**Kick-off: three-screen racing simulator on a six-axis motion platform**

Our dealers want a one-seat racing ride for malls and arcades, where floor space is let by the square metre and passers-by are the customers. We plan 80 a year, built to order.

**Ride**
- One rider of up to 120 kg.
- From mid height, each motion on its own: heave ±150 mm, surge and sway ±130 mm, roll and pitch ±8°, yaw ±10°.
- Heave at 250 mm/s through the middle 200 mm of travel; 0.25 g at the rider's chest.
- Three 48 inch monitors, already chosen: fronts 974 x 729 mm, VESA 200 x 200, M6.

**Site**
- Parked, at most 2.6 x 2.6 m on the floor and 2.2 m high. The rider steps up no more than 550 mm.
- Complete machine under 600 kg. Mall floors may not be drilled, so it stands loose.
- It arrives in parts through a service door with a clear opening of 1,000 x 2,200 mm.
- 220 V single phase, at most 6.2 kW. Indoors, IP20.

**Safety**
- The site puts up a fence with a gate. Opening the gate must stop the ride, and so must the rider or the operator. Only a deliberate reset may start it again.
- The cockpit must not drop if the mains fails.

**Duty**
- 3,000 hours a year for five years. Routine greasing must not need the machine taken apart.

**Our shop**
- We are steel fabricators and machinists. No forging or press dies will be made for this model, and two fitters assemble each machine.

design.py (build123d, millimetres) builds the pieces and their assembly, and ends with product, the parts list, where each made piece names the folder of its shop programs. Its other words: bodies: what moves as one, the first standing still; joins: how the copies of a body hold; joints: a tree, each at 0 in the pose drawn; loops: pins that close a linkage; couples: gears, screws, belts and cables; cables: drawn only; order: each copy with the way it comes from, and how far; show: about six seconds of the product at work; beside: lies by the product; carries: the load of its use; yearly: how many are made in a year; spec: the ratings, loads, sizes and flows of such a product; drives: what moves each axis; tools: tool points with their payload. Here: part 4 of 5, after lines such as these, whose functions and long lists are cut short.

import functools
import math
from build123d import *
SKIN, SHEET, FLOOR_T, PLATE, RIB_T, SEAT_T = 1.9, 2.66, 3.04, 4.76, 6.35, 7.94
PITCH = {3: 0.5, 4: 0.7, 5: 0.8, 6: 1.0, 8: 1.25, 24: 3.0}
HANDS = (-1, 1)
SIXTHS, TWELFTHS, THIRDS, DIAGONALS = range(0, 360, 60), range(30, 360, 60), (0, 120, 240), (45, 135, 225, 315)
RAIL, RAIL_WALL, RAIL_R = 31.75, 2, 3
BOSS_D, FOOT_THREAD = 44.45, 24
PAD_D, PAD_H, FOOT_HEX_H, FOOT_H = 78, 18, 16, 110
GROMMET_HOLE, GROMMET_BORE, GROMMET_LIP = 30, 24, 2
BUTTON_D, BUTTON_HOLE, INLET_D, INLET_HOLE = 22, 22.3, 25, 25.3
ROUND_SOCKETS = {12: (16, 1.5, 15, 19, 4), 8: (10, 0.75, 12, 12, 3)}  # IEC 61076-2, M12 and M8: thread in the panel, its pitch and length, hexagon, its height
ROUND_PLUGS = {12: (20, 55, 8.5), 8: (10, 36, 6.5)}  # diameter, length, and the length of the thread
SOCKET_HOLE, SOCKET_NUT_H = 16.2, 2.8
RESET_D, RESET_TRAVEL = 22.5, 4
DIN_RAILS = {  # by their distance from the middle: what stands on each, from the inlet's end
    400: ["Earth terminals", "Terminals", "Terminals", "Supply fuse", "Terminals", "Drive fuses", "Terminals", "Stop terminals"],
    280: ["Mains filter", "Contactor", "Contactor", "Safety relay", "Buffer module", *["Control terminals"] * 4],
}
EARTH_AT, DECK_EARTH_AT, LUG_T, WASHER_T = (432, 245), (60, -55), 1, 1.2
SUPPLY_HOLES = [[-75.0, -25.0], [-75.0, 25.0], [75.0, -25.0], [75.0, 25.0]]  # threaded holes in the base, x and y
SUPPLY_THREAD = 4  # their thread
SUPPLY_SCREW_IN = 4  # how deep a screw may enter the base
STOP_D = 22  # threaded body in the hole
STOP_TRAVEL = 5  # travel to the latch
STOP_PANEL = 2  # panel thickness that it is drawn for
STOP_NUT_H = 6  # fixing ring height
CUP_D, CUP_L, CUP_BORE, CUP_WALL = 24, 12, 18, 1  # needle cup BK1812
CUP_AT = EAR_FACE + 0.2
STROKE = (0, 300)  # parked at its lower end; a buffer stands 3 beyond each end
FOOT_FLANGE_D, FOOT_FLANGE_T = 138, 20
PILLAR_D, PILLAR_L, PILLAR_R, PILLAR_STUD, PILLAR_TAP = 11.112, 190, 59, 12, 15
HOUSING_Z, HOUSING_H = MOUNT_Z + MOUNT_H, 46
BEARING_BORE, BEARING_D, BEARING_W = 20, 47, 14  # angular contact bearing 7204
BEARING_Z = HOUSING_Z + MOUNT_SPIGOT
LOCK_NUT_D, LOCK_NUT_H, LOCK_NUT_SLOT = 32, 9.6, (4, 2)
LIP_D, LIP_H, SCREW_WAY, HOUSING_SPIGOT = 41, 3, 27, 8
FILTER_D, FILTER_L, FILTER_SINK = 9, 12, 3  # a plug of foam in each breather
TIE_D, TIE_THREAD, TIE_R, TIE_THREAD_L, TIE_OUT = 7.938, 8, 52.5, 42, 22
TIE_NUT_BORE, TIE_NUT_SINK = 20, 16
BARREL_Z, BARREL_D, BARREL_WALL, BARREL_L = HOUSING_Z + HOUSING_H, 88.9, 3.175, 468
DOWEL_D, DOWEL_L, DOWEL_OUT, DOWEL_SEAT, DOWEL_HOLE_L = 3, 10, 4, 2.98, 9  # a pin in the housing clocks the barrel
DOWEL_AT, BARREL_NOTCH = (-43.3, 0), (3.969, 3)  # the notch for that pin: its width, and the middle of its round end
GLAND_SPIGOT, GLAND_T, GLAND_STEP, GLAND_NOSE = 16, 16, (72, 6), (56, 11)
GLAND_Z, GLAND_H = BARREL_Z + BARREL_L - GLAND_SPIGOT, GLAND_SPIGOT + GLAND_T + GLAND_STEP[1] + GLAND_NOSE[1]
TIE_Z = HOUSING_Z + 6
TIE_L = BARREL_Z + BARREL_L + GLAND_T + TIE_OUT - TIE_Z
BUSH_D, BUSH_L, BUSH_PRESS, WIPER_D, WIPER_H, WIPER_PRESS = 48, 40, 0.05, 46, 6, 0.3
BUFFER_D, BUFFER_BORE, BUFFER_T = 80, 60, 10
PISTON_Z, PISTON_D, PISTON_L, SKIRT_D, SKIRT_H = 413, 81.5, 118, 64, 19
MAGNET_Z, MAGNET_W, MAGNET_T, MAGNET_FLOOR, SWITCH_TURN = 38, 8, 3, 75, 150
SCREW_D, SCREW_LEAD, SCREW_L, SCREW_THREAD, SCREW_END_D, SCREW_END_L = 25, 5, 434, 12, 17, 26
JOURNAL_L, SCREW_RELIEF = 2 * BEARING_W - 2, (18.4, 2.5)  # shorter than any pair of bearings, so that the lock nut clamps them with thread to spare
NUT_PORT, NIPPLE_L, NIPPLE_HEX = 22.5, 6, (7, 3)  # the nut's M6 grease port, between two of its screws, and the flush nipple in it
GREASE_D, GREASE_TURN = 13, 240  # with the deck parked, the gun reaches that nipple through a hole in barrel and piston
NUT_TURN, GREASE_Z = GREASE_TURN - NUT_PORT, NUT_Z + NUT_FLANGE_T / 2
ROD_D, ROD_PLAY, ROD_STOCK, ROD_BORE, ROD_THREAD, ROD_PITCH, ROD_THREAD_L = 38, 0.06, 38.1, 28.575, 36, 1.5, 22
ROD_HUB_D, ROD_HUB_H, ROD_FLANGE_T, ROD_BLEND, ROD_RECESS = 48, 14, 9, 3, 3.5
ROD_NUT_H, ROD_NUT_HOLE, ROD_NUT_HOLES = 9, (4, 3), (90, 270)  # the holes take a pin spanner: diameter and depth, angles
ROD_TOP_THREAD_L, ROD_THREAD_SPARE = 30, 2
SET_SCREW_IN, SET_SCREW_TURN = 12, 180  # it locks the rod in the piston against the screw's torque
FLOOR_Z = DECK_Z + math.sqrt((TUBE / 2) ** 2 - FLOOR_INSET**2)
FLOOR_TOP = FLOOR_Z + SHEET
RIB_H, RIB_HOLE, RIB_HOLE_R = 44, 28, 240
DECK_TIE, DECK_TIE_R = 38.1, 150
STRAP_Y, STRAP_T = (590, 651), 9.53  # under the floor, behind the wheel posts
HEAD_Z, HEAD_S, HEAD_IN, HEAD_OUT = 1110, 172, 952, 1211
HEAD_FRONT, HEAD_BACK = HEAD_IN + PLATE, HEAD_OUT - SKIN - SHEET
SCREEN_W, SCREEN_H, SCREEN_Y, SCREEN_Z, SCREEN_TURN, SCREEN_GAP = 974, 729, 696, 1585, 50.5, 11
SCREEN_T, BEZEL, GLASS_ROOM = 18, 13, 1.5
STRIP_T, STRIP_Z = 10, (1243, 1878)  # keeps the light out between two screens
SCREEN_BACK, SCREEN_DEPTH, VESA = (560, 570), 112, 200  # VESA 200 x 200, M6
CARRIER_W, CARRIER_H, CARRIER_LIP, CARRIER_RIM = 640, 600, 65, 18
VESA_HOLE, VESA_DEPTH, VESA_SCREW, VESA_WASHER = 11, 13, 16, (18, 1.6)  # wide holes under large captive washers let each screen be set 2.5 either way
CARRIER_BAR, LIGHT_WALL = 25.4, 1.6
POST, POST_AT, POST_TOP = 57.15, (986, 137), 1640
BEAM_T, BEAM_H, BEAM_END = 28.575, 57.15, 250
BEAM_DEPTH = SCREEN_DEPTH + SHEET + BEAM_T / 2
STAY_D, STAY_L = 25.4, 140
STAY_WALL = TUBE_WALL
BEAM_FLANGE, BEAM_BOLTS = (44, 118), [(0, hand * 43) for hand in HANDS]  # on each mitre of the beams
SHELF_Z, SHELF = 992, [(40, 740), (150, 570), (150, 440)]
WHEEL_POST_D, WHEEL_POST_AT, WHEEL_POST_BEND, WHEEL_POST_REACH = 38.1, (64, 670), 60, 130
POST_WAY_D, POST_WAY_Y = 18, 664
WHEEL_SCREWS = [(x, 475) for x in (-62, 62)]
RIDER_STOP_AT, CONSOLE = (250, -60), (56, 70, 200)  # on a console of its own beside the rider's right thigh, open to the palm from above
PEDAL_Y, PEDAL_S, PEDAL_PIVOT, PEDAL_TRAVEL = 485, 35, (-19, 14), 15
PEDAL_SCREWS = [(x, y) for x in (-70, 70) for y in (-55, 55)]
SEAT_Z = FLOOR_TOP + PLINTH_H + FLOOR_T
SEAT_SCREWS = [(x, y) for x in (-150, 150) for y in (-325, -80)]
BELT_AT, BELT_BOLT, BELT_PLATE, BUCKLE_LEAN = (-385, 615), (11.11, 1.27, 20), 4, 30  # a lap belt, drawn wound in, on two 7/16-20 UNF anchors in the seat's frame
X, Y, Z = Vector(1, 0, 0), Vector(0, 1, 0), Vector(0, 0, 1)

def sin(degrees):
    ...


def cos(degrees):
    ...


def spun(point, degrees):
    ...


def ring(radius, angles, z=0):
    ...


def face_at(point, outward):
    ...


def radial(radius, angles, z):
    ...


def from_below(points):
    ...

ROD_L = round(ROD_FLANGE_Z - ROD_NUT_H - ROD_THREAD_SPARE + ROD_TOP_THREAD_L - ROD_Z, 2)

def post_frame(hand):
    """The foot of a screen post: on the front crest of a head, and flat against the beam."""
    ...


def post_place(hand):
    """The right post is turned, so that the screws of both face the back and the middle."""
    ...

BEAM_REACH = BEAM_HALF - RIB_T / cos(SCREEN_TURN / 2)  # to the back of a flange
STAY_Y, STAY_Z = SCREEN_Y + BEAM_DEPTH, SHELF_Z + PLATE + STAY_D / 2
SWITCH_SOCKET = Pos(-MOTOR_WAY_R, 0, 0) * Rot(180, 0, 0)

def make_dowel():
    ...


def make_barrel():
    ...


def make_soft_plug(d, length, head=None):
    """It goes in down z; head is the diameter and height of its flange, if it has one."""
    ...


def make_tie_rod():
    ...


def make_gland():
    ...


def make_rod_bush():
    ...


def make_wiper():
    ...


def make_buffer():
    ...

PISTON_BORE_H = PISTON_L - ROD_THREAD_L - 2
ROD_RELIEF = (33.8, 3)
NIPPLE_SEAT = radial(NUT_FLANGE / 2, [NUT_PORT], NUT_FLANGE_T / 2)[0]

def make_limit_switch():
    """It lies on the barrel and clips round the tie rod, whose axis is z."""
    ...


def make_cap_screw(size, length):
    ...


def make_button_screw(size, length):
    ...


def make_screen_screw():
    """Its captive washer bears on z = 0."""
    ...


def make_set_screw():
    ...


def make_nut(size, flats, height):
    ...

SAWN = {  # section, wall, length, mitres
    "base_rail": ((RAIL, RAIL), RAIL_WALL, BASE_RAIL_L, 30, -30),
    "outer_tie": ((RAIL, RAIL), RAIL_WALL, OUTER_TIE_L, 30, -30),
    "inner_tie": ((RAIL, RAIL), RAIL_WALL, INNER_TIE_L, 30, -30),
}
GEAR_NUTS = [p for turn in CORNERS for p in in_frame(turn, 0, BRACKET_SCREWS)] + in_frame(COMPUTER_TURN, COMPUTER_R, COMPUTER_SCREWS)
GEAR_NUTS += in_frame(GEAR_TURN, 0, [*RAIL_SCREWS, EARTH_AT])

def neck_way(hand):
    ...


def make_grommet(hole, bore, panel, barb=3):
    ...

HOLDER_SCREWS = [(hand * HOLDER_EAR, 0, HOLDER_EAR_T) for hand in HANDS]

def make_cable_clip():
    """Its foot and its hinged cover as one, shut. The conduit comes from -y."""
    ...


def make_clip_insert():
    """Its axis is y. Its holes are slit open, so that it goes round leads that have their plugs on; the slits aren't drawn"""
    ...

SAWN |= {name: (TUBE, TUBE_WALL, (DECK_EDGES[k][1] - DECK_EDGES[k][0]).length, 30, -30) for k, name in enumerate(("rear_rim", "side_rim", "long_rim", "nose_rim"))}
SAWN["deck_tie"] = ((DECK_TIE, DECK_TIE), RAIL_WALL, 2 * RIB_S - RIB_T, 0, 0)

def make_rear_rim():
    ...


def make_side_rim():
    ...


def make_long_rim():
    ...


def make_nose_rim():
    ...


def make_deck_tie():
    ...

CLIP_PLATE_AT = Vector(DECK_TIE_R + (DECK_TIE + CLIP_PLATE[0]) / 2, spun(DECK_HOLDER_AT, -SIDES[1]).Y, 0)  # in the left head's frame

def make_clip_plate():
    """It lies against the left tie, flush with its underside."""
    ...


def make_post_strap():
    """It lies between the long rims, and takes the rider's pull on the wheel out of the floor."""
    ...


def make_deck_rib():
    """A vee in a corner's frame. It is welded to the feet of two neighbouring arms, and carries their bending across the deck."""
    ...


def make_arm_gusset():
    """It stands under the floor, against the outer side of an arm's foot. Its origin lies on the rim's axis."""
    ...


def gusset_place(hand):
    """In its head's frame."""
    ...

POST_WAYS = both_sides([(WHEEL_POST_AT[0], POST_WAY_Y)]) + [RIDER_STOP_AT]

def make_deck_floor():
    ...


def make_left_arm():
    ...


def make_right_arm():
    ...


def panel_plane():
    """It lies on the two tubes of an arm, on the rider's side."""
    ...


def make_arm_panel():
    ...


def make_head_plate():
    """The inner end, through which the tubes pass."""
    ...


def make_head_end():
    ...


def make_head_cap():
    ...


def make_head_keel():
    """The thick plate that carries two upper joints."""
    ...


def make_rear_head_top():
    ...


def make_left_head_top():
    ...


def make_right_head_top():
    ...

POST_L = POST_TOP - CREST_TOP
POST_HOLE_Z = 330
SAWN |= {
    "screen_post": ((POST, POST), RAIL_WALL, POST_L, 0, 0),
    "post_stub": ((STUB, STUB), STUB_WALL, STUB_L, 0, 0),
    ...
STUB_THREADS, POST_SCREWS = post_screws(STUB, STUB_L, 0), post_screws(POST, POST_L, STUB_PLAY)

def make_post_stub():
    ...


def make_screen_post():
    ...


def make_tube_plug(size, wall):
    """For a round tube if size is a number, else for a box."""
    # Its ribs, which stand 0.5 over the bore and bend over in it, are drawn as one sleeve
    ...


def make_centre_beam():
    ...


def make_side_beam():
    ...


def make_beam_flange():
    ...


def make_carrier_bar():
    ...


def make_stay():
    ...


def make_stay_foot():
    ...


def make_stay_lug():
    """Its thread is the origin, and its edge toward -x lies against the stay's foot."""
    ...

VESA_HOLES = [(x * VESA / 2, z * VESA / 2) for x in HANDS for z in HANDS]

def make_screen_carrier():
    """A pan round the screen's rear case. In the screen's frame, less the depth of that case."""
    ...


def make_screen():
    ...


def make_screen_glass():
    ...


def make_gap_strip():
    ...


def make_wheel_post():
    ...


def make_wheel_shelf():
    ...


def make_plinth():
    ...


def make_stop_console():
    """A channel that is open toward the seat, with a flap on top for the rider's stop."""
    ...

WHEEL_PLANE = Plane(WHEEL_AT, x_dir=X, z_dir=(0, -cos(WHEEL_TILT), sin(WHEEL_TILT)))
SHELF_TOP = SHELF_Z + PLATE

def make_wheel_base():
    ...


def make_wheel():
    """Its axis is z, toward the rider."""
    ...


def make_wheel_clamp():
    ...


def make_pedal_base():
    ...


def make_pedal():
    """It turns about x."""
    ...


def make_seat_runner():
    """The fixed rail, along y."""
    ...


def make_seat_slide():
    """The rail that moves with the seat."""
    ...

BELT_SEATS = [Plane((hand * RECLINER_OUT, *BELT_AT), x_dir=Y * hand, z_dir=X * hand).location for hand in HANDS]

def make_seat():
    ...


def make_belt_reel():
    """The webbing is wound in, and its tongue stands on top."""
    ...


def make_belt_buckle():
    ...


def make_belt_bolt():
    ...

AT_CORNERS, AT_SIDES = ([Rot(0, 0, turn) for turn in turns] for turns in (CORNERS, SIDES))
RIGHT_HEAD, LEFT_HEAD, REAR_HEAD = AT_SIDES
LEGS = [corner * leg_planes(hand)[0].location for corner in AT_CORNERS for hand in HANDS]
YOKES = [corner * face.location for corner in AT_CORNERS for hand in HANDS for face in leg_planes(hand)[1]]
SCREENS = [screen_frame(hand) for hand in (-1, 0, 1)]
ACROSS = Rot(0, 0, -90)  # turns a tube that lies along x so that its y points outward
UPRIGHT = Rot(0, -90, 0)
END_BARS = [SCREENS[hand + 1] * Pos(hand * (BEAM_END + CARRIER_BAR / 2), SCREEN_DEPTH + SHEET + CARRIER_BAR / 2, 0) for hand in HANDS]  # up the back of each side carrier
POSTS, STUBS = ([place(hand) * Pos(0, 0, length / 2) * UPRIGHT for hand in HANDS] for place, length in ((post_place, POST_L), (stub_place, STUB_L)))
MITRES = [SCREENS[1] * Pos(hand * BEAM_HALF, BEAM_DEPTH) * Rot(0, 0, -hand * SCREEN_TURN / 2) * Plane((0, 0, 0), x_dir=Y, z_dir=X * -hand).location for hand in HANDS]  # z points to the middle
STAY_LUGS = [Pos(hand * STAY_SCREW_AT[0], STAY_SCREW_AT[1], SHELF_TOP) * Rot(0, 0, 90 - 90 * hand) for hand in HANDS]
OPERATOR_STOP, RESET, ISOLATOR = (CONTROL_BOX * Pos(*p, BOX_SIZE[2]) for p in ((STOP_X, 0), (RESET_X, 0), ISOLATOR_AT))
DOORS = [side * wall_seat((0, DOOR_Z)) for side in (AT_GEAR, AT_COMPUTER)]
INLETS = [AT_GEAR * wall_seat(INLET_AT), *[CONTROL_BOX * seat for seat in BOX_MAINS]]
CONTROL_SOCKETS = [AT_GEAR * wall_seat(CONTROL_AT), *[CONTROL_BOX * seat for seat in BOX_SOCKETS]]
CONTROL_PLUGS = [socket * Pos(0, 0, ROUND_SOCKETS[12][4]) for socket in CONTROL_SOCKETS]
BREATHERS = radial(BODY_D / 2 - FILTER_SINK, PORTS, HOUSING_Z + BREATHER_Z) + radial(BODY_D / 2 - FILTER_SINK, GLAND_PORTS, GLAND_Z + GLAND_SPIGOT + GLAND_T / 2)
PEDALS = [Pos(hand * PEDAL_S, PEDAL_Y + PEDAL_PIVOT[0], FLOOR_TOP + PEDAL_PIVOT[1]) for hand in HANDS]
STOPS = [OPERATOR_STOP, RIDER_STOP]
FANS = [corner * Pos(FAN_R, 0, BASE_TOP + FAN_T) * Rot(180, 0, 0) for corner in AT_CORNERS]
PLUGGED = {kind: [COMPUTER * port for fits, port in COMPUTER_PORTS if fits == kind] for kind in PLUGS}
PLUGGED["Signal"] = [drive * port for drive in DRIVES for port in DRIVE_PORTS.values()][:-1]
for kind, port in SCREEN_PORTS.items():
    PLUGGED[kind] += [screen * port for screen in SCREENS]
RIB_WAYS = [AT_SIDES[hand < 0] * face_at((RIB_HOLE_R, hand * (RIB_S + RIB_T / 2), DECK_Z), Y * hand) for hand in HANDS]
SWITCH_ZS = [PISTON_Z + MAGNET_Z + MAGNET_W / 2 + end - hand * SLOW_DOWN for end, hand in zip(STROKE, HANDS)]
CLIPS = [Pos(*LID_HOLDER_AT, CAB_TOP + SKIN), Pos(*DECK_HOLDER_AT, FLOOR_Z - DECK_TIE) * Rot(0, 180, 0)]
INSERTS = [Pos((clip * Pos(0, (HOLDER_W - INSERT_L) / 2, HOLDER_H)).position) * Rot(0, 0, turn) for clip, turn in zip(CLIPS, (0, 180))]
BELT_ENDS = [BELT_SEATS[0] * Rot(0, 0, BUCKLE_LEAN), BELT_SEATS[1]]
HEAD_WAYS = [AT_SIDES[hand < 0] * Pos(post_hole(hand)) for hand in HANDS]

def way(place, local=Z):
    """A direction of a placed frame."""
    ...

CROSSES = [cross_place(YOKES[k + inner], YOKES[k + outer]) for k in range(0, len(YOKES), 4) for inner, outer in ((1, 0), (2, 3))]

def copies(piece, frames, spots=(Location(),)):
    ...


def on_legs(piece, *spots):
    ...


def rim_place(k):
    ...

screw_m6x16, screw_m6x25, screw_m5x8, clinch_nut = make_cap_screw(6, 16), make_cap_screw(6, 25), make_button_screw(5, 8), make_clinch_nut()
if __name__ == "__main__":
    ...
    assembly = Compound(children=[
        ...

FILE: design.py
        *on_legs(make_set_screw(), *radial(ROD_THREAD / 2 + 6, [SET_SCREW_TURN], PISTON_Z + PISTON_L - SET_SCREW_IN)),  # Set screw
        *on_legs(make_dowel(), (*DOWEL_AT, BARREL_Z + DOWEL_OUT - DOWEL_L)),  # Barrel dowel
        *on_legs(make_barrel(), BARREL_Z),  # Barrel

        *on_legs(make_soft_plug(GREASE_D + 0.4, BARREL_WALL - 0.2, head=(GREASE_D + 4, 1.5)), *radial(BARREL_D / 2, [GREASE_TURN], GREASE_Z)),  # Grease plug
        *on_legs(make_soft_plug(FILTER_D, FILTER_L), *BREATHERS),  # Breather filter
        *on_legs(make_buffer(), BARREL_Z + HOUSING_SPIGOT, GLAND_Z - BUFFER_T),  # Buffer
        *on_legs(make_gland(), GLAND_Z),  # Gland
        *on_legs(make_rod_bush(), GLAND_Z),  # Rod bush
        *on_legs(make_wiper(), GLAND_Z + GLAND_H - WIPER_H),  # Wiper
        *on_legs(make_tie_rod(), *ring(TIE_R, TWELFTHS, TIE_Z)),  # Tie rod
        *on_legs(make_nut(TIE_THREAD, 13, 6.8), *from_below(ring(TIE_R, TWELFTHS, HOUSING_Z + TIE_NUT_SINK))),  # Tie nut
        *on_legs(make_limit_switch(), *[Rot(0, 0, SWITCH_TURN) * Pos(TIE_R, 0, z) for z in SWITCH_ZS]),  # Limit switch

        rim_place(0) * make_rear_rim(),  # Rear rim-1
        *copies(make_side_rim(), [rim_place(1), rim_place(5)]),  # Side rim
        *copies(make_long_rim(), [rim_place(2), rim_place(4)]),  # Long rim
        rim_place(3) * make_nose_rim(),  # Nose rim-1
        *copies(make_deck_rib(), AT_CORNERS),  # Deck rib
        *copies(make_arm_gusset(), AT_SIDES, [gusset_place(hand) for hand in HANDS]),  # Arm gusset
        *copies(make_deck_tie(), AT_SIDES, [Pos(DECK_TIE_R, 0, FLOOR_Z - DECK_TIE / 2) * ACROSS]),  # Deck tie
        Pos(0, 0, FLOOR_Z) * make_deck_floor(),  # Deck floor-1
        Pos(0, 0, FLOOR_Z - STRAP_T) * make_post_strap(),  # Post strap-1
        Pos(*DECK_EARTH_AT, FLOOR_TOP) * clinch_nut,  # Earth nut-1
        *copies(make_grommet(RIB_HOLE, RIB_HOLE - 6, RIB_T), RIB_WAYS),  # Rib grommet
        *copies(make_grommet(POST_WAY_D, POST_WAY_D - 3, 2.7, barb=0.5), from_below((*p, FLOOR_Z) for p in POST_WAYS)),  # Floor grommet
        LEFT_HEAD * Pos(CLIP_PLATE_AT + Z * (FLOOR_Z - DECK_TIE)) * make_clip_plate(),  # Clip plate-1
        *copies(make_cable_clip(), CLIPS),  # Cable clip
        *copies(make_clip_insert(), INSERTS),  # Clip insert
        *copies(make_button_screw(5, 10), CLIPS, HOLDER_SCREWS),  # Clip screw
        *copies(make_left_arm(), AT_SIDES),  # Left arm
        *copies(make_right_arm(), AT_SIDES),  # Right arm
        *copies(make_arm_panel(), AT_SIDES, [panel_plane().location]),  # Arm panel
        *copies(make_head_plate(), AT_SIDES, [Plane.YZ.offset(HEAD_IN).location]),  # Head plate
        *copies(make_head_keel(), AT_SIDES),  # Head keel
        RIGHT_HEAD * make_right_head_top(),  # Right head top-1
        LEFT_HEAD * make_left_head_top(),  # Left head top-1
        REAR_HEAD * make_rear_head_top(),  # Rear head top-1
        *copies(make_head_end(), AT_SIDES, [Plane.YZ.offset(HEAD_BACK).location]),  # Head end
        *copies(make_head_cap(), AT_SIDES, [Plane.YZ.offset(HEAD_BACK + SHEET).location]),  # Head cap
        *copies(make_post_stub(), STUBS),  # Post stub
        *copies(make_screen_post(), POSTS),  # Screen post
        *copies(make_button_screw(6, 10), POSTS, POST_SCREWS),  # Post screw
        *copies(make_tube_plug((POST, POST), RAIL_WALL), map(post_frame, HANDS), [(0, 0, POST_L)]),  # Post plug
        *copies(make_grommet(GROMMET_HOLE, GROMMET_BORE, 4.8, barb=1), HEAD_WAYS),  # Head grommet
        *copies(make_grommet(GROMMET_HOLE, GROMMET_BORE, 2), map(post_place, HANDS), [face_at((0, POST / 2, POST_HOLE_Z), Y)]),  # Post grommet
        SCREENS[1] * Pos(0, BEAM_DEPTH, 0) * make_centre_beam(),  # Centre beam-1
        *copies(make_side_beam(), [SCREENS[0] * Rot(0, 180, 0), SCREENS[2]], [((BEAM_END - BEAM_REACH) / 2, BEAM_DEPTH, 0)]),  # Side beam
        *copies(make_beam_flange(), MITRES, [Rot(180, 0, 0), Location()]),  # Beam flange
        *copies(make_cap_screw(8, 25), MITRES, [(*p, RIB_T) for p in BEAM_BOLTS]),  # Beam screw
        *copies(make_nut(8, 13, 6.8), MITRES, from_below((*p, -RIB_T) for p in BEAM_BOLTS)),  # Beam nut
        *copies(make_screen_carrier(), SCREENS, [(0, SCREEN_DEPTH, 0)]),  # Screen carrier
        *copies(make_carrier_bar(), SCREENS, [Pos(hand * (CARRIER_W / 2 - SHEET - 1 - CARRIER_BAR / 2), SCREEN_DEPTH - CARRIER_LIP + CARRIER_BAR / 2, 0) * UPRIGHT for hand in HANDS]),  # Carrier bar
        *copies(make_carrier_bar(), END_BARS, [UPRIGHT]),  # Carrier bar
        *copies(make_tube_plug((CARRIER_BAR, CARRIER_BAR), LIGHT_WALL), END_BARS, [face_at(Z * hand * CARRIER_H / 2, Z * hand) for hand in HANDS]),  # Bar plug
        *copies(make_screen(), SCREENS),  # Screen
        *copies(make_screen_glass(), SCREENS),  # Screen glass
        *copies(make_gap_strip(), [SCREENS[1] * Pos(0, SCREEN_T / 2, sum(STRIP_Z) / 2 - SCREEN_Z) * Rot(0, 90 * hand, 0) for hand in HANDS], [(0, 0, SCREEN_W / 2)]),  # Gap strip
        *copies(make_screen_screw(), SCREENS, [face_at((x, SCREEN_DEPTH + SHEET, z), Y) for x, z in VESA_HOLES]),  # Screen screw
        Plane((0, STAY_Y, STAY_Z + SAWN["stay"][2] / 2), x_dir=Z, z_dir=X).location * make_stay(),  # Stay-1
        Plane((0, STAY_Y - STAY_L / 2, STAY_Z), x_dir=-Y, z_dir=-X).location * make_stay_foot(),  # Stay foot-1
        face_at((0, STAY_Y - STAY_L, STAY_Z), -Y) * make_tube_plug(STAY_D, STAY_WALL),  # Stay plug-1
        *copies(make_stay_lug(), STAY_LUGS),  # Stay lug
        *copies(make_screen_screw(), STAY_LUGS, from_below([(0, 0, -PLATE)])),  # Stay screw
        *copies(make_wheel_post(), [Pos(hand * WHEEL_POST_AT[0], WHEEL_POST_AT[1], FLOOR_TOP) for hand in HANDS]),  # Wheel post
        Pos(0, 0, SHELF_Z) * make_wheel_shelf(),  # Wheel shelf-1
        Location() * make_wheel_base(),  # Wheel base-1
        WHEEL_PLANE.location * make_wheel(),  # Wheel-1
        *copies(make_wheel_clamp(), [Pos(*p, SHELF_Z) for p in WHEEL_SCREWS]),  # Wheel clamp
        *copies(screw_m6x25, from_below((*p, SHELF_Z - 10) for p in WHEEL_SCREWS)),  # Wheel screw
        Pos(0, PEDAL_Y, FLOOR_TOP) * make_pedal_base(),  # Pedal base-1
        *copies(make_pedal(), PEDALS),  # Pedal
        *copies(make_button_screw(6, 12), from_below((x, PEDAL_Y + y, FLOOR_Z) for x, y in PEDAL_SCREWS)),  # Pedal screw
        Pos(0, 0, FLOOR_TOP) * make_plinth(),  # Plinth-1
        Pos(*RIDER_STOP_AT, FLOOR_TOP) * make_stop_console(),  # Stop console-1
        *copies(make_seat_runner(), [Pos(x, 0, SEAT_Z) for x, _ in SEAT_SCREWS[::2]]),  # Seat runner
        *copies(make_seat_slide(), [Pos(x, 0, SEAT_Z) for x, _ in SEAT_SCREWS[::2]]),  # Seat slide
        Location() * make_seat(),  # Seat-1
        BELT_ENDS[0] * make_belt_buckle(),  # Belt buckle-1
        BELT_ENDS[1] * make_belt_reel(),  # Belt reel-1
        *copies(make_belt_bolt(), BELT_SEATS, [(0, 0, BELT_PLATE)]),  # Belt bolt
        *copies(make_cap_screw(8, 16), from_below((*p, SEAT_Z - FLOOR_T) for p in SEAT_SCREWS)),  # Seat screw
    ])


# What the pieces are made of, or bought as
STEEL, SHEET_STEEL, ALUMINIUM = "mild steel S235", "steel DC01", "aluminium 6061-T6"
WHITE, BLACK, ANODISED = "white paint", "black paint", "#2c2c2e anodised aluminium"
MADE = {
    (STEEL, WHITE): "Base plate, Base rail, Outer tie, Inner tie, Foot boss, Corner hood, Corner face, Corner neck, Rear rim, Side rim, Long rim, Nose rim, Deck rib, Arm gusset, Deck tie, "
    "Deck floor, Post strap, Left arm, Right arm, Head plate, Head keel, Right head top, Left head top, Rear head top, Head end, Screen post, Centre beam, Side beam, Screen carrier, "
    "Post stub, Beam flange, Carrier bar, Stay, Stay foot, Stay lug, Clip plate, Wheel post, Wheel shelf, Plinth, Stop console",
    (SHEET_STEEL, WHITE): "Cabinet wall, Service wall, Computer wall, Cabinet lid, Service door, Computer door, Lamp front, Arm panel, Head cap",
    ("galvanised steel DX51D", "zinc steel"): "Drive bracket",
    ("acrylic", "#1414f0 plastic"): "Lamp window",
    ("FR4", "green plastic"): "Lamp board, Motion board",
    ("cast steel", "#38383a paint"): "Yoke",
    ("steel C45", "zinc steel"): "Cross block",
    ("bearing steel 100Cr6", "ground steel"): "Long pin, Short pin",
    (ALUMINIUM, ANODISED): "Foot flange, Motor mount, Bearing housing, Gland",
    (ALUMINIUM, "aluminium"): "Piston",
    (ALUMINIUM, "#626466 anodised aluminium"): "Barrel",
    ("free-cutting steel 11SMnPb30", "nickel"): "Pillar",
    ("free-cutting steel 11SMnPb30", "blackened steel"): "Rod flange, Rod nut",
    ("stainless steel 304", "polished stainless steel"): "Tie rod",
    ("steel C45", "chrome"): "Rod",
    ("phosphor bronze", "bronze"): "Tip guide",
    ("rubber NBR", "black rubber"): "Buffer, Gap strip, Foot pad",
}
STANDARD = {
    "CLINCH M5": "Lid nut, Door nut, Clip nut, Gear nut, Drive nut, Earth nut", "STANDOFF M3x16": "Standoff", "TAPPING 5.5x13": "Fan screw, Box screw",
    "ISO4035 M24": "Foot nut", "ISO4032 M8": "Tie nut, Beam nut", "ISO4026 M6x6": "Set screw", "ISO2338 3x10": "Barrel dowel",
    "ISO7380 M3x6": "Board screw", "ISO7380 M4x6": "Supply screw", "ISO7380 M5x6": "Lid screw, Door screw",
    "ISO7380 M5x8": "Bracket screw, Drive screw, Gear screw, Earth screw", "ISO7380 M5x10": "Clip screw", "ISO7380 M6x10": "Post screw", "ISO7380 M6x12": "Pedal screw",
    "ISO4762 M5x20": "Motor screw", "ISO4762 M6x16": "Yoke screw", "ISO4762 M6x20": "Foot screw", "ISO4762 M6x25": "Pillar screw, Nut screw, Wheel screw",
    "ISO4762 M6x60": "Mount screw", "ISO4762 M8x16": "Seat screw", "ISO4762 M8x25": "Tip screw, Beam screw",
}


def thread(size, start, run, pitch=None, male=False):
    return {"male": male, "d": size, "pitch": pitch or PITCH[size], "from": list(Vector(start)), "to": list(Vector(start) + run)}


def socket_threads(size):
    shank, pitch, tail, _, height = ROUND_SOCKETS[size]
    return thread(shank, (0, 0, 0), Z * -tail, pitch, True), thread(size, (0, 0, height), Z * -(ROUND_PLUGS[size][2] + 0.5), 1)


def plug_thread(size):
    return thread(size, (0, 0, 0), Z * -ROUND_PLUGS[size][2], 1, True)


def bought(name, material, finish, grams, *threads, **more):
    return {"bought": name, "material": material, "finish": finish, "grams": grams, **({"threads": list(threads)} if threads else {}), **more}


MOTOR = "AC servo motor 230 V 750 W, 2.4 N m, 3000 rpm, with 24 V spring brake of 4 N m and absolute encoder, flange with four plain holes on 90"
BALL_SCREW = "ball screw and nut 25 x 5, thread 434 long, 16.9 kN"
BEARING = "angular contact ball bearing 7204, 20 x 47 x 14"
SCREEN = "48 inch LCD monitor 230 V 110 W with loudspeakers, VESA 200"
WHEEL = "force-feedback steering wheel with 24 V motor, 2.2 N m, USB"
PEDAL_UNIT = "pedal unit with two sprung pedals and Hall sensors"
SEAT = "reclining bucket seat on latching runners, 180 of travel, with belt anchors"
BELT = "two-point lap belt, webbing 47 x 1200, with self-locking reel and buckle"
STOP = "emergency stop button 22 mm, 40 mm head, twist release, 2 NC"
RESET_BUTTON = "industrial push button 22 mm, momentary, flush, 1 NO, with a spare contact block"
ENCLOSURE = "control box 360 x 180 x 90, IP40, with rail bosses, a window for two modules, three 22 mm holes, two M25 and two M16 entries"
GATE_SENSOR = "coded magnetic safety switch 24 V for a gate, two channels, with its magnet, each 88 x 25 x 13"
FAN = "axial fan 120 x 120 x 25, 24 V, 135 m3/h"
POWER_SUPPLY = "enclosed power supply 24 V 200 W, 8.8 A, 215 x 115 x 30"
MAIN_SWITCH = "isolator switch 250 V 32 A, 2-pole, for a padlock, 22 mm mounting"
CONDUIT_CLAMP = "split clamp for corrugated conduit NW 29, ribbed, with two fixing holes and a strain relief insert for ten cables"
INLET_GLAND = "brass cable gland M25 x 1.5, cable 10 to 17 mm, IP68"
SCREW_THREAD_FROM = Z * -(JOURNAL_L + SCREW_RELIEF[1])
PANEL_THREAD = dict(size=BUTTON_D, start=(0, 0, 0), run=Z * -14, pitch=1.5)
pieces = {name: {"folder": name.lower().replace(" ", "_"), "material": material, "finish": finish} for (material, finish), names in MADE.items() for name in names.split(", ")}
pieces |= {name: {"bought": size} for size, names in STANDARD.items() for name in names.split(", ")}
pieces |= {
    "Foot": bought("steel levelling foot M24 x 76, base 78, 2000 kg", "steel", "zinc steel", 1100, thread(FOOT_THREAD, (0, 0, FOOT_H), Z * (PAD_H + FOOT_HEX_H - FOOT_H), male=True)),
    "Lid grommet": bought("rubber grommet 40 x 32, groove 2", "rubber", "black rubber", 6, flexible=True),
    "Lamp grommet": bought("rubber grommet 30 x 24, groove 2", "rubber", "black rubber", 3.5, flexible=True),
    "Neck grommet": bought("rubber grommet 30 x 24, groove 2.7", "rubber", "light grey rubber", 3.7, flexible=True),
    "Rib grommet": bought("rubber grommet 28 x 22, groove 6.35", "rubber", "black rubber", 4.5, flexible=True),
    "Floor grommet": bought("rubber grommet 18 x 15, groove 2.7", "rubber", "black rubber", 1.2, flexible=True),
    "Head grommet": bought("push-in rubber grommet 30 x 24, groove 4.8", "rubber", "light grey rubber", 3.8, flexible=True),
    "Post grommet": bought("rubber grommet 30 x 24, groove 2", "rubber", "light grey rubber", 3.5, flexible=True),
    "Cable grip": bought("split rubber strain relief bush for cables of 8 and 6, slot 32 x 14", "rubber", "black rubber", 6),
    "Cable clip": bought(CONDUIT_CLAMP, "pa6", "black plastic", 45),
    "Clip insert": bought(CONDUIT_CLAMP, "rubber NBR", "black rubber", 11),
    "Lock nut": bought("self-locking bearing nut GUK M20 x 1 with nylon insert, 32 x 9.6", "steel", "zinc steel", 30, thread(BEARING_BORE, (0, 0, 0), Z * LOCK_NUT_H, 1)),
    "Shim": bought("shim ring 37 x 47 x 0.5, steel, DIN 988", "steel", "bright steel", 2.5),
    "Thrust washer": bought("PTFE-faced bronze thrust washer 18 x 32 x 1.5, ISO 6525", "bronze", "dark grey steel", 6),
    "Rod bush": bought("self-lubricating bronze bush with graphite plugs, 38 x 48 x 40", "bronze", "bronze", 210),
    "Grease nipple": bought("flush grease nipple M6, DIN 3405 A", "steel", "zinc steel", 2, thread(6, (0, 0, 0), Z * -NIPPLE_L, male=True)),
    "Grease plug": bought("rubber blanking plug for a 13 mm hole, head 17", "rubber NBR", "dark grey rubber", 0.9),
    "Breather filter": bought("open-cell foam air filter plug 9 x 12", "foam", "black foam", 0.1),
    "Screen screw": bought("socket button screw M6 x 16 with a large captive washer, 18 x 1.6", "steel", "blackened steel", 7, thread(6, (0, 0, 0), Z * (VESA_WASHER[1] - VESA_SCREW), male=True)),
    "Magnet": bought("flexible magnet strip 7.8 x 3 for a cylinder's piston", "rubber NBR with ferrite", "dark grey rubber", 20),
    "Lock washer": bought("spring lock washer M5, DIN 127 B, 5.1 x 9.2 x 1.2", "spring steel", "zinc steel", 0.4),
    "Servo drive": bought("AC servo drive 230 V 750 W, 5.1 A, 15 A peak, CANopen, with braking resistor, 24 V control supply, quick-stop input and brake output", "aluminium and plastic", "dark grey plastic", 1300),
    "Fan frame": bought(FAN, "pbt, glass-filled", "black plastic", 101.5),
    "Fan rotor": bought(FAN, "pbt, glass-filled, on a steel ring magnet", "dark grey plastic", 70),
    "Fan leads": bought(FAN, "copper wire in pvc", "red and black plastic", 0.18),
    "Earth lug": bought("tinned cable lug M5 for 6 mm2", "copper", "tin", 3),
    "Signal plug": bought("shielded RJ45 plug with latch", "pc", "grey plastic", 5),
    "Video plug": bought("HDMI plug", "pvc", "black plastic", 6),
    "USB plug": bought("USB-A plug", "pvc", "black plastic", 5),
    "Mains plug": bought("IEC 60320 C13 connector 250 V 10 A", "pvc", "black plastic", 20),
    "Computer": bought("game computer 230 V 450 W, three video outputs", "steel and plastic", "black paint", 5500),
    "Power supply": bought(POWER_SUPPLY, "aluminium", "aluminium", 660, *[thread(SUPPLY_THREAD, (*p, 0), Z * SUPPLY_SCREW_IN) for p in SUPPLY_HOLES]),
    "Supply cover": bought(POWER_SUPPLY, "pc", "clear", 2.6),
    "Mounting rail": bought("top-hat rail EN 60715, 35 x 7.5, 440 long", "steel", "zinc steel", 160),
    "Box rail": bought("top-hat rail EN 60715, 35 x 7.5, 80 long", "steel", "zinc steel", 29),
    "Terminals": bought("terminal block 4-way 6 mm2 41 A, bridged, 8 clamps, for top-hat rail", "pa6", "grey plastic", 65),
    "Earth terminals": bought("earth terminal block 10-way 6 mm2, bridged, 20 clamps, for top-hat rail", "pa6", "#8db600 plastic", 210),
    "Box terminal": bought("earth terminal block 2-way 6 mm2, bridged, 4 clamps, for top-hat rail", "pa6", "#8db600 plastic", 42),
    "Stop terminals": bought("terminal block 2-way 2.5 mm2 24 A, feed-through, for top-hat rail", "pa6", "grey plastic", 16),
    "Supply fuse": bought("fuse holder 10 x 38 with a slow fuse 250 V 10 A, for top-hat rail", "pa6", "light grey plastic", 60),
    "Drive fuses": bought("six fuse holders 10 x 38 on one 63 A comb busbar, each with a slow fuse 250 V 10 A, for top-hat rail", "pa6", "light grey plastic", 390),
    "Buffer module": bought("capacitor buffer module 24 V 20 A, 200 J, with a supply-good contact, for top-hat rail", "aluminium", "aluminium", 740),
    "Breaker": bought("residual current circuit breaker with overcurrent protection 230 V C32 30 mA, 2-pole", "pa6", "light grey plastic", 230),
    "Mains filter": bought("mains filter 250 V 30 A, for top-hat rail", "steel", "zinc steel", 520),
    "Contactor": bought("contactor 3-pole 32 A, coil 24 V, with mirror contact", "pa6", "light grey plastic", 480),
    "Safety relay": bought("two-channel safety relay 24 V with monitored reset, feedback loop, three instant contacts and two delayed by 0.5 s", "pa6", "yellow plastic", 360),
    "Control terminals": bought("terminal block 8-way 2.5 mm2 24 A, bridged, 16 clamps, for top-hat rail", "pa6", "grey plastic", 70),
    "Stop body": bought(STOP, "pa6", "black plastic", 14, thread(STOP_D, (0, 0, -13), Z * 12.5, 1.5, True)),
    "Stop head": bought(STOP, "pa6", "red plastic", 14),
    "Stop nut": bought(STOP, "pa6", "grey plastic", 4, thread(STOP_D, (0, 0, -STOP_PANEL), Z * -STOP_NUT_H, 1.5)),
    "Stop contacts": bought(STOP, "pa6", "grey plastic", 28),
    "Reset body": bought(RESET_BUTTON, "pa6", "black plastic", 12, thread(STOP_D, (0, 0, -13), Z * 12.5, 1.5, True)),
    "Reset button": bought(RESET_BUTTON, "pc", "blue plastic", 2.5),
    "Reset nut": bought(RESET_BUTTON, "pa6", "grey plastic", 4, thread(STOP_D, (0, 0, -STOP_PANEL), Z * -STOP_NUT_H, 1.5)),
    "Reset contacts": bought(RESET_BUTTON, "pa6", "grey plastic", 28),
    "Control box": bought(ENCLOSURE, "pc", "light grey plastic", 570),
    "Control lid": bought(ENCLOSURE, "pc", "yellow plastic", 225),
    "Gate switch": bought(GATE_SENSOR, "pa6", "black plastic", 50),
    "Gate magnet": bought(GATE_SENSOR, "pa6", "black plastic", 50),
    "Control socket": bought("M12 panel socket, IEC 61076-2-101, A-coded, 8 pins, 30 V 2 A, thread M16 x 1.5", "brass", "nickel", 21, *socket_threads(12)),
    "Socket nut": bought("hex lock nut M16x1.5, 19 across flats, 2.8 high", "brass", "nickel", 2.8, thread(ROUND_SOCKETS[12][0], (0, 0, 0), Z * SOCKET_NUT_H, 1.5)),
    "Control plug": bought("straight M12 cable plug, IEC 61076-2-101, A-coded, 8 pins, 30 V 2 A", "pa6", "black plastic", 23, plug_thread(12)),
    "Switch socket": bought("M8 panel socket, IEC 61076-2-104, keyed, 4 pins, 30 V 3 A, thread M10 x 0.75", "brass", "nickel", 8, *socket_threads(8)),
    "Switch plug": bought("straight moulded M8 cable plug, IEC 61076-2-104, keyed, 4 pins, 30 V 3 A", "pa6", "black plastic", 6, plug_thread(8)),
    "Isolator knob": bought("knob and plate of an " + MAIN_SWITCH, "pa6", "red plastic", 55, thread(**PANEL_THREAD, male=True)),
    "Isolator contacts": bought(MAIN_SWITCH, "pa6", "black plastic", 170, thread(**PANEL_THREAD)),
    "Inlet gland": bought(INLET_GLAND, "brass", "nickel", 90, thread(INLET_D, (0, 0, 0), Z * -8, 1.5, True)),
    "Inlet nut": bought("hex lock nut M25x1.5, 30 across flats, 3.5 high", "brass", "nickel", 8, thread(INLET_D, (0, 0, 0), Z * 3.5, 1.5)),
    "Needle cup": bought("closed needle bearing BK1812, 18 x 24 x 12", "case-hardened steel", "bright steel", 16),
    "Circlip": bought("bore circlip DIN 472 24 x 1.2, groove 25.2 x 1.3", "spring steel", "blackened spring steel", 1.4, flexible=True),
    "Motor case": bought(MOTOR, "aluminium, copper and steel", BLACK, 3200),
    "Motor rotor": bought(MOTOR, "steel and magnets", "bright steel", 1100),
    "Motor plug": bought("keyed motor plug, 9-way, 250 V 15 A", "pa6", "black plastic", 12),
    "Motor hub": bought("jaw coupling clamp hub 40, bore 19, with its clamp screw, 17 N m", "aluminium", "aluminium", 80),
    "Screw hub": bought("jaw coupling clamp hub 40, bore 17, with its clamp screw, 17 N m", "aluminium", "aluminium", 84),
    "Spider": bought("jaw coupling spider 40, 98 Shore A", "TPU", "red plastic", 12),
    "Bearing outer": bought(BEARING, "bearing steel 100Cr6", "ground steel", 55),
    "Bearing inner": bought(BEARING, "bearing steel 100Cr6", "ground steel", 55),
    "Ball screw": bought(BALL_SCREW, "bearing steel", "bright steel", 1700, thread(BEARING_BORE, SCREW_THREAD_FROM, Z * -(2 * BEARING_W + SCREW_THREAD) - SCREW_THREAD_FROM, 1, True), thread(8, (0, 0, SCREW_L), Z * -PILLAR_TAP)),
    "Ball nut": bought(BALL_SCREW, "bearing steel", "grey steel", 400, thread(6, NIPPLE_SEAT.position, -way(NIPPLE_SEAT) * (NIPPLE_L + 2))),
    "Wear ring": bought("piston guide tape 15 x 1.5", "PTFE", "brown plastic", 12, flexible=True),
    "Wiper": bought("rod wiper seal 38 x 46 x 6", "rubber NBR", "black rubber", 4),
    "Limit switch": bought("magnetic cylinder switch 24 V with tie-rod clip", "pa6", "black plastic", 5),
    "Post plug": bought("ribbed plug for square tube 57.15", "LDPE", "white plastic", 18),
    "Bar plug": bought("ribbed plug for square tube 25.4", "LDPE", "white plastic", 4),
    "Stay plug": bought("ribbed plug for round tube 25.4", "LDPE", "white plastic", 3),
    "Screen": bought(SCREEN, "plastic and steel", "#3c3c3e plastic", 9000, *[thread(6, (x, SCREEN_DEPTH, z), Y * -VESA_DEPTH) for x, z in VESA_HOLES]),
    "Screen glass": bought(SCREEN, "glass", "#020202 paint", 4500),
    "Wheel base": bought(WHEEL, "plastic and steel", "black plastic", 2600, *[thread(6, (*p, SHELF_TOP), Z * 14) for p in WHEEL_SCREWS]),
    "Wheel": bought(WHEEL, "plastic and steel", "black rubber", 900),
    "Wheel clamp": bought("table clamp for the steering wheel", "pa6", "black plastic", 60),
    "Pedal base": bought(PEDAL_UNIT, "plastic and steel", "black plastic", 1500, *[thread(6, (*p, 0), Z * 12) for p in PEDAL_SCREWS]),
    "Pedal": bought(PEDAL_UNIT, "steel", "dark grey steel", 200),
    "Seat runner": bought(SEAT, "steel", "light grey paint", 750, *[thread(8, (0, y, 0), Z * 18) for _, y in SEAT_SCREWS[:2]]),
    "Seat slide": bought(SEAT, "steel", "light grey paint", 550),
    "Seat": bought(SEAT, "fabric and foam on a steel frame", "#2a2a2c fabric", 11000, *[thread(BELT_BOLT[0], seat.position, -way(seat) * BELT_BOLT[2], BELT_BOLT[1]) for seat in BELT_SEATS]),
    "Belt reel": bought(BELT, "steel, plastic and polyester webbing", "#2a2a2c plastic", 650),
    "Belt buckle": bought(BELT, "steel and plastic", "#2a2a2c plastic", 230),
    "Belt bolt": bought("seat belt anchor bolt 7/16-20 UNF x 20, 15.9 across flats", "steel", "blackened steel", 26, thread(BELT_BOLT[0], (0, 0, 0), Z * -BELT_BOLT[2], BELT_BOLT[1], True)),
}
pieces["Stay screw"] = pieces["Screen screw"]
pieces["Foot boss"]["threads"] = [thread(FOOT_THREAD, (0, 0, 0), Z * RAIL)]
pieces["Foot flange"]["threads"] = [thread(ROUND_SOCKETS[8][0], SWITCH_SOCKET.position, Z * FOOT_FLANGE_T, ROUND_SOCKETS[8][1])]

# The rod's fine threads are half a diameter long, and still stronger than its wall
pieces["Rod"]["threads"] = [thread(ROD_THREAD, (0, 0, z), Z * (length - ROD_RELIEF[1]) * up, ROD_PITCH, True) for z, length, up in ((0, ROD_THREAD_L, 1), (ROD_L, ROD_TOP_THREAD_L, -1))]
pieces["Piston"]["threads"] = [thread(ROD_THREAD, (0, 0, PISTON_L), Z * (PISTON_BORE_H - PISTON_L), ROD_PITCH)]
pieces["Rod flange"]["threads"] = [thread(ROD_THREAD, (0, 0, 0), Z * (ROD_HUB_H + ROD_FLANGE_T - ROD_RECESS), ROD_PITCH)]
pieces["Rod nut"]["threads"] = [thread(ROD_THREAD, (0, 0, 0), Z * ROD_NUT_H, ROD_PITCH)]
pieces["Pillar"]["threads"] = [thread(8, (0, 0, PILLAR_L + PILLAR_STUD), Z * -9.5, male=True)]
pieces["Motor mount"]["threads"] = [thread(8, p, Z * PILLAR_TAP) for p in ring(PILLAR_R, TWELFTHS)]
pieces["Tie rod"]["threads"] = [thread(TIE_THREAD, (0, 0, z), Z * TIE_THREAD_L * up, male=True) for z, up in ((0, 1), (TIE_L, -1))]
pieces["Gland"]["threads"] = [thread(TIE_THREAD, p, Z * GLAND_T) for p in ring(TIE_R, TWELFTHS, GLAND_SPIGOT)]


def some(name, group, each=1):
    """The names of the copies in one group of a piece; groups count from 0."""
    return [f"{name}-{group * each + k + 1}" for k in range(each)]


def one(name, k):
    return f"{name}-{k + 1}"


def put(names, direction=Z, travel=60, then=None):
    """A step of the order; then is a second move on the way out."""
    moves = {"from": list(direction), "travel": travel} if then is None else {"path": [list(direction * travel), list(then)]}
    return {"put": [names] if isinstance(names, str) else names, **moves}


def group(name, steps, direction=Z, travel=60):
    return [{"group": name, "steps": steps}, put("@" + name, direction, travel)]


joins, joints, loops, couples, drives, cables = [], [], [], [], [], []
bodies = {"base": ["Base plate-1"], "cockpit": []}


def join(how, first, *others):
    joins.extend([first, other, how] for other in others)


def hinge(name, on, moves, place, local=Z, **more):
    joints.append({"name": name, "type": "hinge", "on": on, "moves": moves, "at": list(place.position), "axis": list(way(place, local)), **more})


# Screws, studs and set screws that the motion shakes are set with medium threadlocker, which isn't listed as a join
# The base: all welds are MIG, and the weldment is coated as one, with its threads and the seats of earthed screws masked
WALLS = ["Service wall-1", "Computer wall-1", "Cabinet wall-1"]
base_steps = [{"put": ["Base plate-1"]}, put(some("Gear nut", 0, len(GEAR_NUTS)), -Z, 15), put(some("Base rail", 0, 3), -Z), put(some("Outer tie", 0, 3) + some("Inner tie", 0, 3), -Z), put(some("Foot boss", 0, 6), -Z)]
base_steps += [put(some("Corner hood", 0, 3), Z, 120), *[put(one("Corner face", k), way(corner, X)) for k, corner in enumerate(AT_CORNERS)]]
for k, wall in enumerate(WALLS):
    door_nuts = [put(some("Door nut", k, 4), -way(door), 15) for door in DOORS[k:k + 1]]
    base_steps += group(f"wall {k + 1}", [{"put": [wall]}, put(some("Lid nut", k, 2), -Z, 15), *door_nuts], Z, 260)
for k, corner in enumerate(AT_CORNERS):
    base_steps += group(f"lamp front {k + 1}", [{"put": [one("Lamp front", k)]}, put(some("Standoff", k, 2), way(corner, X), 25)], Z, 260)
base_steps.append(put(some("Corner neck", 0, 3), Z, 260))
BOARD_STANDOFFS, RAIL_UNITS = [one("Standoff", k) for k in range(6, 10)], [[one(unit, row[:k].count(unit)) for k, unit in enumerate(row)] for row in DIN_RAILS.values()]
join("weld", "Base plate-1", *some("Base rail", 0, 3), *some("Outer tie", 0, 3), *some("Inner tie", 0, 3), *some("Foot boss", 0, 6), *some("Corner hood", 0, 3), *WALLS)
join("press", "Base plate-1", *BOARD_STANDOFFS, *some("Gear nut", 0, len(GEAR_NUTS)))
join("press", "Cabinet lid-1", *some("Clip nut", 0, 2))
for k in range(len(DOORS)):
    join("press", WALLS[k], *some("Door nut", k, 4))
join("snap", "Cabinet lid-1", "Lid grommet-1")
for k in range(6):
    join("glue", one("Foot", k), one("Foot pad", k))
for k, row in enumerate(RAIL_UNITS):
    join("snap", one("Mounting rail", k), *row)
gear_steps = [put(some("Foot nut", 0, 6), -Z, 30), put(some("Foot", 0, 6), -Z, 60), put(some("Foot pad", 0, 6), -Z, 20), put(BOARD_STANDOFFS, -Z, 25)]
for k, corner in enumerate(AT_CORNERS):
    out, beside = way(corner, X), [k, (k + 1) % 3]
    join("weld", one("Corner face", k), one("Corner hood", k), *[one("Base rail", i) for i in beside])
    join("weld", one("Corner neck", k), one("Corner hood", k), one("Lamp front", k))
    join("weld", one("Lamp front", k), *[WALLS[i] for i in beside])
    for tie in ("Outer tie", "Inner tie"):
        join("weld", one(tie, k), *[one("Base rail", i) for i in beside])
    join("weld", one("Outer tie", k), *some("Foot boss", k, 2))
    join("press", WALLS[k], *some("Lid nut", k, 2))
    join("press", one("Drive bracket", k), *some("Drive nut", k, 4))
    join("press", one("Lamp front", k), *some("Standoff", k, 2))
    join("glue", one("Lamp front", k), one("Lamp window", k))
    join("snap", one("Lamp front", k), *some("Lamp grommet", k, 2))
    join("snap", one("Corner neck", k), *some("Neck grommet", k, 2))
    gear_steps += [put(name, way(corner * neck_way(hand)), 25) for name, hand in zip(some("Neck grommet", k, 2), HANDS)]
    gear_steps += [put(names, -out, 90, Z * 220) for names in (some("Lamp grommet", k, 2), one("Lamp window", k), one("Lamp board", k), some("Board screw", k, 2))]
    gear_steps += [put([one(f"Fan {part}", k) for part in ("frame", "rotor", "leads")], Z, 260), put(some("Fan screw", k, 4), -Z, 40)]
    drive_steps = [{"put": [one("Drive bracket", k)]}, put(some("Drive nut", k, 4), -out, 15), put(some("Servo drive", k, 2), out, 20), put(some("Drive screw", k, 4), out, 20)]
    gear_steps += [*group(f"drives {k + 1}", drive_steps, Z, 260), put(some("Bracket screw", k, 2), Z, 220)]
    bodies[f"fan {k + 1}"] = [one("Fan rotor", k)]
    hinge(f"fan {k + 1}", "base", f"fan {k + 1}", FANS[k])


def button_steps(name, place, travel, on, parts, clear=None):
    """A 22 mm button of body, head, nut and contacts; the last two go on from behind the panel."""
    out, (body, head, *behind) = way(place), parts
    bodies[name] = [head]
    # A spring inside the unit returns the head; that of a stop latches, and a twist lets it go. Only the push is listed
    joints.append({"name": name, "type": "slide", "on": on, "moves": name, "at": list(place.position), "axis": list(-out), "range": [0, travel], "holds_by": [head, body]})
    return [put([body, head], out, 30), *[put(part, -out, 30, clear) for part in behind]]


def stop_steps(k, on, clear=None):
    return button_steps(f"stop {k + 1}", STOPS[k], STOP_TRAVEL, on, [one(f"Stop {part}", k) for part in ("body", "head", "nut", "contacts")], clear)


def entry_steps(k):
    """A mains gland and a control socket, each with its nut."""
    entries = (("Inlet gland", "Inlet nut", INLETS[k]), ("Control socket", "Socket nut", CONTROL_SOCKETS[k]))
    return [step for part, nut, place in entries for step in (put(one(part, k), way(place), 30), put(one(nut, k), -way(place), 40 if k == 0 else 20, Z * 260))]


def plug_steps(host, kind, *numbers, then=Z * 260):
    join("press", host, *[one(f"{kind} plug", k) for k in numbers])
    return [put([one(f"{kind} plug", k) for k in numbers], way(PLUGGED[kind][numbers[0]]), 15, then)]


gear_steps += [
    *entry_steps(0),
    put(["Power supply-1", "Supply cover-1"], Z, 260), put(["Computer-1", *some("Mounting rail", 0, 2), "Motion board-1", "Earth lug-1"], Z, 260),
    put("Lock washer-1", Z, 260), put([*some("Gear screw", 0, 8), "Earth screw-1", *[one("Board screw", k) for k in range(6, 10)]], Z, 260), put(some("Supply screw", 0, 4), -Z, 20), *[put(row, Z, 260) for row in RAIL_UNITS],
    *plug_steps("Computer-1", "Video", 0, 1, 2), *plug_steps("Computer-1", "USB", 0, 1), *plug_steps("Computer-1", "Mains", 0),
    *[step for k in range(6) for step in plug_steps(one("Servo drive", k), "Signal", *range(len(PLUGGED["Signal"]))[4 * k:4 * k + 4])],
    *group("lid", [{"put": ["Cabinet lid-1"]}, put(some("Clip nut", 0, 2), -Z, 15), put("Lid grommet-1", Z, 15), put(["Cable clip-1", "Clip insert-1"], Z, 15), put(some("Clip screw", 0, 2), Z, 40)], Z, 30),
    put(some("Lid screw", 0, 6), Z, 20),
    *[put(names, way(DOORS[k]), 30) for k, door in enumerate(("Service door-1", "Computer door-1")) for names in (door, some("Door screw", k, 4))],
]
order = [{"group": "base", "steps": base_steps + gear_steps}, {"put": ["@base"]}]

lid_steps = [{"put": ["Control lid-1"]}, *stop_steps(0, "base"), put("Isolator knob-1", Z, 30), put("Isolator contacts-1", -Z, 30)]
lid_steps += button_steps("reset", RESET, RESET_TRAVEL, "base", [f"Reset {part}-1" for part in ("body", "button", "nut", "contacts")])
box_steps = [{"put": ["Control box-1"]}, *entry_steps(1), *entry_steps(2), put("Box rail-1", Z, 90), put(some("Box screw", 0, 2), Z, 90), put(["Breaker-1", "Box terminal-1"], Z, 90)]
box_steps += [*group("control lid", lid_steps, Z, 80), *[put(one("Control plug", k), way(CONTROL_PLUGS[k]), 20) for k in (1, 2)]]
join("snap", "Box rail-1", "Breaker-1", "Box terminal-1")


def yoke_set(k):
    return [one("Yoke", k), *some("Needle cup", k, 2), *some("Circlip", k, 2)]


def yoke_screws(k):
    leg, place = divmod(k, 4)
    return some("Foot screw", leg, 6) if place == 1 else some("Yoke screw", 3 * leg + max(place - 1, 0), 6)


def bolt_steps(k):
    """The screws of an outer yoke come in from the side, under the other yoke."""
    return [put(screw, way(YOKES[k]), 18, way(YOKES[k], spun(X, turn)) * 35) for screw, turn in zip(yoke_screws(k), TWELFTHS)]


def cup_steps(k):
    join("press", one("Yoke", k), *some("Needle cup", k, 2))
    join("snap", one("Yoke", k), *some("Circlip", k, 2))
    return [put(one(name, 2 * k + i), way(YOKES[k], X * hand), 30) for i, hand in enumerate(HANDS) for name in ("Needle cup", "Circlip")]


def universal_steps(cross, inner, outer):
    """The yoke on the leg is bolted on first; the cross is built up between the ears."""
    place, pins, washers = CROSSES[cross], some("Short pin", cross, 2), some("Thrust washer", cross, 4)
    join("press", one("Cross block", cross), one("Long pin", cross), *pins)
    join("glue", one("Cross block", cross), *washers)  # by their backs, so that only their PTFE faces slide; the pins centre them before it sets
    return [
        put(one("Yoke", inner), way(YOKES[inner]), 20), put(yoke_screws(inner), way(YOKES[inner]), 90), put(one("Cross block", cross), way(YOKES[inner]), 60),
        put(washers[:2], way(YOKES[inner]), 40), put(one("Long pin", cross), way(place, X), 80), *cup_steps(inner),
        put(one("Yoke", outer), -way(YOKES[outer]), 60), put(washers[2:], way(place, X) * cos(30) - way(YOKES[outer]) * sin(30), 40, way(place, X) * 30),
        put(pins[0], way(place, Y), 40), put(pins[1], -way(place, Y), 40), *cup_steps(outer),
    ]


# The legs. The rod isn't keyed: its slight turn in the barrel is the freedom that a leg between two universal joints needs,
# and those joints take the screw's torque. With the rider, a leg bears 1 kN parked and 2.4 kN at the worst mix of strokes, of 2.7 kN rated.
MOTOR_RATED, MOTOR_PEAK, MOTOR_RPM, EFFICIENCY = 2.4, 7.2, 3000, 0.9
THRUST = 2 * math.pi * EFFICIENCY * 1000 / SCREW_LEAD  # N for each N m
LEG_SLIDES = [f"leg {k + 1}.slide" for k in range(6)]
for k, leg in enumerate(LEGS):
    n, up = k + 1, way(leg)

    def its(name, each=1):
        return some(name, k, each)

    def own(name, i=0, each=1):
        return its(name, each)[i]

    def outward(turn):
        return way(leg, spun(X, turn))

    low, barrel, screw, rod, top = (f"{name} {n}" for name in ("lower cross", "barrel", "screw", "rod", "upper cross"))
    for body, cross in ((low, 2 * k), (top, 2 * k + 1)):
        bodies[body] = [one("Cross block", cross), one("Long pin", cross), *some("Short pin", cross, 2), *some("Thrust washer", cross, 4)]
    bodies[barrel] = yoke_set(4 * k + 1) + yoke_screws(4 * k + 1) + [name for each, names in (
        (1, ("Foot flange", "Motor case", "Motor mount", "Bearing housing", "Barrel dowel", "Barrel", "Gland", "Rod bush", "Wiper", "Cable grip", "Shim", "Grease plug", "Switch socket", "Switch plug")),
        (2, ("Motor plug", "Bearing outer", "Buffer", "Limit switch")), (3, ("Mount screw",)), (4, ("Motor screw", "Breather filter")),
        (6, ("Pillar", "Pillar screw", "Tie rod", "Tie nut"))) for piece in names for name in its(piece, each)]
    bodies[screw] = [*map(own, ("Ball screw", "Motor rotor", "Motor hub", "Spider", "Screw hub", "Lock nut", "Tip guide", "Tip screw")), *its("Bearing inner", 2)]
    bodies[rod] = [*map(own, ("Rod", "Piston", "Ball nut", "Grease nipple", "Wear ring", "Magnet", "Rod flange", "Rod nut", "Set screw")), *its("Nut screw", 6), *yoke_set(4 * k + 2), *yoke_screws(4 * k + 2)]
    bodies["cockpit"] += yoke_set(4 * k + 3) + yoke_screws(4 * k + 3)

    # Only the strokes bound the universal joints (36 degrees below, 42 above) and the rod's turn; the hinges have no range here and the turn a wide one
    hinge(f"lower swing {n}", "base", low, CROSSES[2 * k], Y)
    hinge(f"lower tilt {n}", low, barrel, CROSSES[2 * k], X)
    joints.append({"name": f"leg {n}", "type": "turn-slide", "on": barrel, "moves": rod, "at": list((leg * Pos(0, 0, GLAND_Z + BUSH_L / 2)).position), "axis": list(up), "range": {"slide": list(STROKE), "turn": [-45, 45]}})
    hinge(f"screw {n}", barrel, screw, leg * Pos(0, 0, BEARING_Z + BEARING_W))
    hinge(f"upper tilt {n}", rod, top, CROSSES[2 * k + 1], X)
    if k == 0:
        hinge("upper swing 1", top, "cockpit", CROSSES[1], Y)
    else:  # the other legs close their loops at the two needle cups of the head's yoke
        loops += [{"between": [top, "cockpit"], "at": list((CROSSES[2 * k + 1] * Pos(0, hand * (CUP_AT + CUP_L / 2))).position), "axis": list(way(CROSSES[2 * k + 1], Y))} for hand in HANDS]
    couples.append({"follows": f"screw {n}", "drive": LEG_SLIDES[k], "ratio": -360 / SCREW_LEAD, "between": [own("Ball screw"), own("Ball nut")], "unit": True})
    drives.append({"joint": LEG_SLIDES[k], "by": [own("Motor case"), own("Motor rotor")], "rated": round(MOTOR_RATED * THRUST), "peak": round(MOTOR_PEAK * THRUST), "speed": MOTOR_RPM / 60 * SCREW_LEAD, "brake": True})

    join("snap", own("Piston"), own("Wear ring"), own("Magnet"))  # both are laid in their grooves, and the barrel keeps them there
    join("press", own("Foot flange"), own("Cable grip"))
    join("glue", own("Bearing housing"), own("Buffer", 0, 2))
    join("glue", own("Gland"), own("Buffer", 1, 2))
    join("press", own("Gland"), own("Rod bush"), own("Wiper"), *its("Breather filter", 4)[2:])
    join("press", own("Bearing housing"), own("Barrel dowel"), *its("Breather filter", 4)[:2])
    join("press", own("Barrel"), own("Grease plug"))
    join("clamp", own("Motor hub"), own("Motor rotor"))
    join("clamp", own("Screw hub"), own("Ball screw"))
    join("press", own("Motor case"), *its("Motor plug", 2))
    join("snap", own("Tie rod", 2, 6), *its("Limit switch", 2))
    steps = [
        {"put": [own("Ball screw"), own("Ball nut")]}, put(own("Piston"), up, 420), put(its("Nut screw", 6), -up, 40), put(own("Grease nipple"), outward(GREASE_TURN), 25),
        *[{"put": [own(band)], "in_place": "wound"} for band in ("Wear ring", "Magnet")],
        *group(f"housing {n}", [{"put": [own("Bearing housing")]}, *[put([own("Bearing outer", i, 2), own("Bearing inner", i, 2)], -up, 50) for i in (1, 0)], put([own("Buffer", 0, 2), own("Barrel dowel")], up, 20)], -up, 100),
        put(own("Lock nut"), -up, 50), put(own("Shim"), -up, 50), put(own("Screw hub"), -up, 40), put(own("Tip guide"), up, 20), put(own("Tip screw"), up, 40),
        put(own("Rod"), up, 340), put(own("Set screw"), outward(SET_SCREW_TURN), 30), put(own("Barrel"), up, 620),
        *group(f"gland {n}", [{"put": [own("Gland")]}, put(own("Rod bush"), -up, 50), put(own("Wiper"), up, 15), put(own("Buffer", 1, 2), -up, 20), put(its("Tie rod", 6), -up, 50)], up, 660),
        put(its("Tie nut", 6), -up, 30), put(its("Limit switch", 2), outward(SWITCH_TURN + 88), 12, outward(180) * 40), put(own("Rod nut"), up, 40), put(own("Rod flange"), up, 30),
        put(own("Grease plug"), outward(GREASE_TURN), 20), *[put(name, way(leg * port), 25) for name, port in zip(its("Breather filter", 4), BREATHERS)],
        put(own("Motor mount"), -up, 100), put(its("Mount screw", 3), -up, 100),
        *group(f"motor {n}", [{"put": [own("Motor case"), own("Motor rotor")]}, put(own("Motor hub"), up, 40), put(own("Spider"), up, 20)], -up, 70),
        put(its("Motor screw", 4), -up, 200), put(its("Pillar", 6), -up, 30), put(own("Foot flange"), -up, 20), put(its("Pillar screw", 6), -up, 40), put(its("Motor plug", 2), outward(0), 20),
        put(own("Cable grip"), up, 15, outward(0) * 30), put(own("Switch socket"), -up, 20), *universal_steps(2 * k, 4 * k + 1, 4 * k), *universal_steps(2 * k + 1, 4 * k + 2, 4 * k + 3),
    ]
    order += [*group(f"leg {n}", steps, way(YOKES[4 * k]), 30), *bolt_steps(4 * k), put(own("Switch plug"), -up, 10, outward(180) * 30)]

# Deck, arms and heads are one weldment, coated before seat, controls and the screens' frame go on
RIMS = ["Rear rim-1", "Side rim-1", "Long rim-1", "Nose rim-1", "Long rim-2", "Side rim-2"]
ARM_RIMS, TOPS = [RIMS[2], RIMS[4], RIMS[0]], ["Right head top-1", "Left head top-1", "Rear head top-1"]
BEAMS = ["Side beam-1", "Centre beam-1", "Side beam-2"]
steps = [{"put": [RIMS[0]]}, *[put(rim) for rim in RIMS[1:]], *[put(one("Deck rib", k), -way(corner, X), 30) for k, corner in enumerate(AT_CORNERS)], put(some("Deck tie", 0, 3) + ["Post strap-1"]), put("Clip plate-1")]
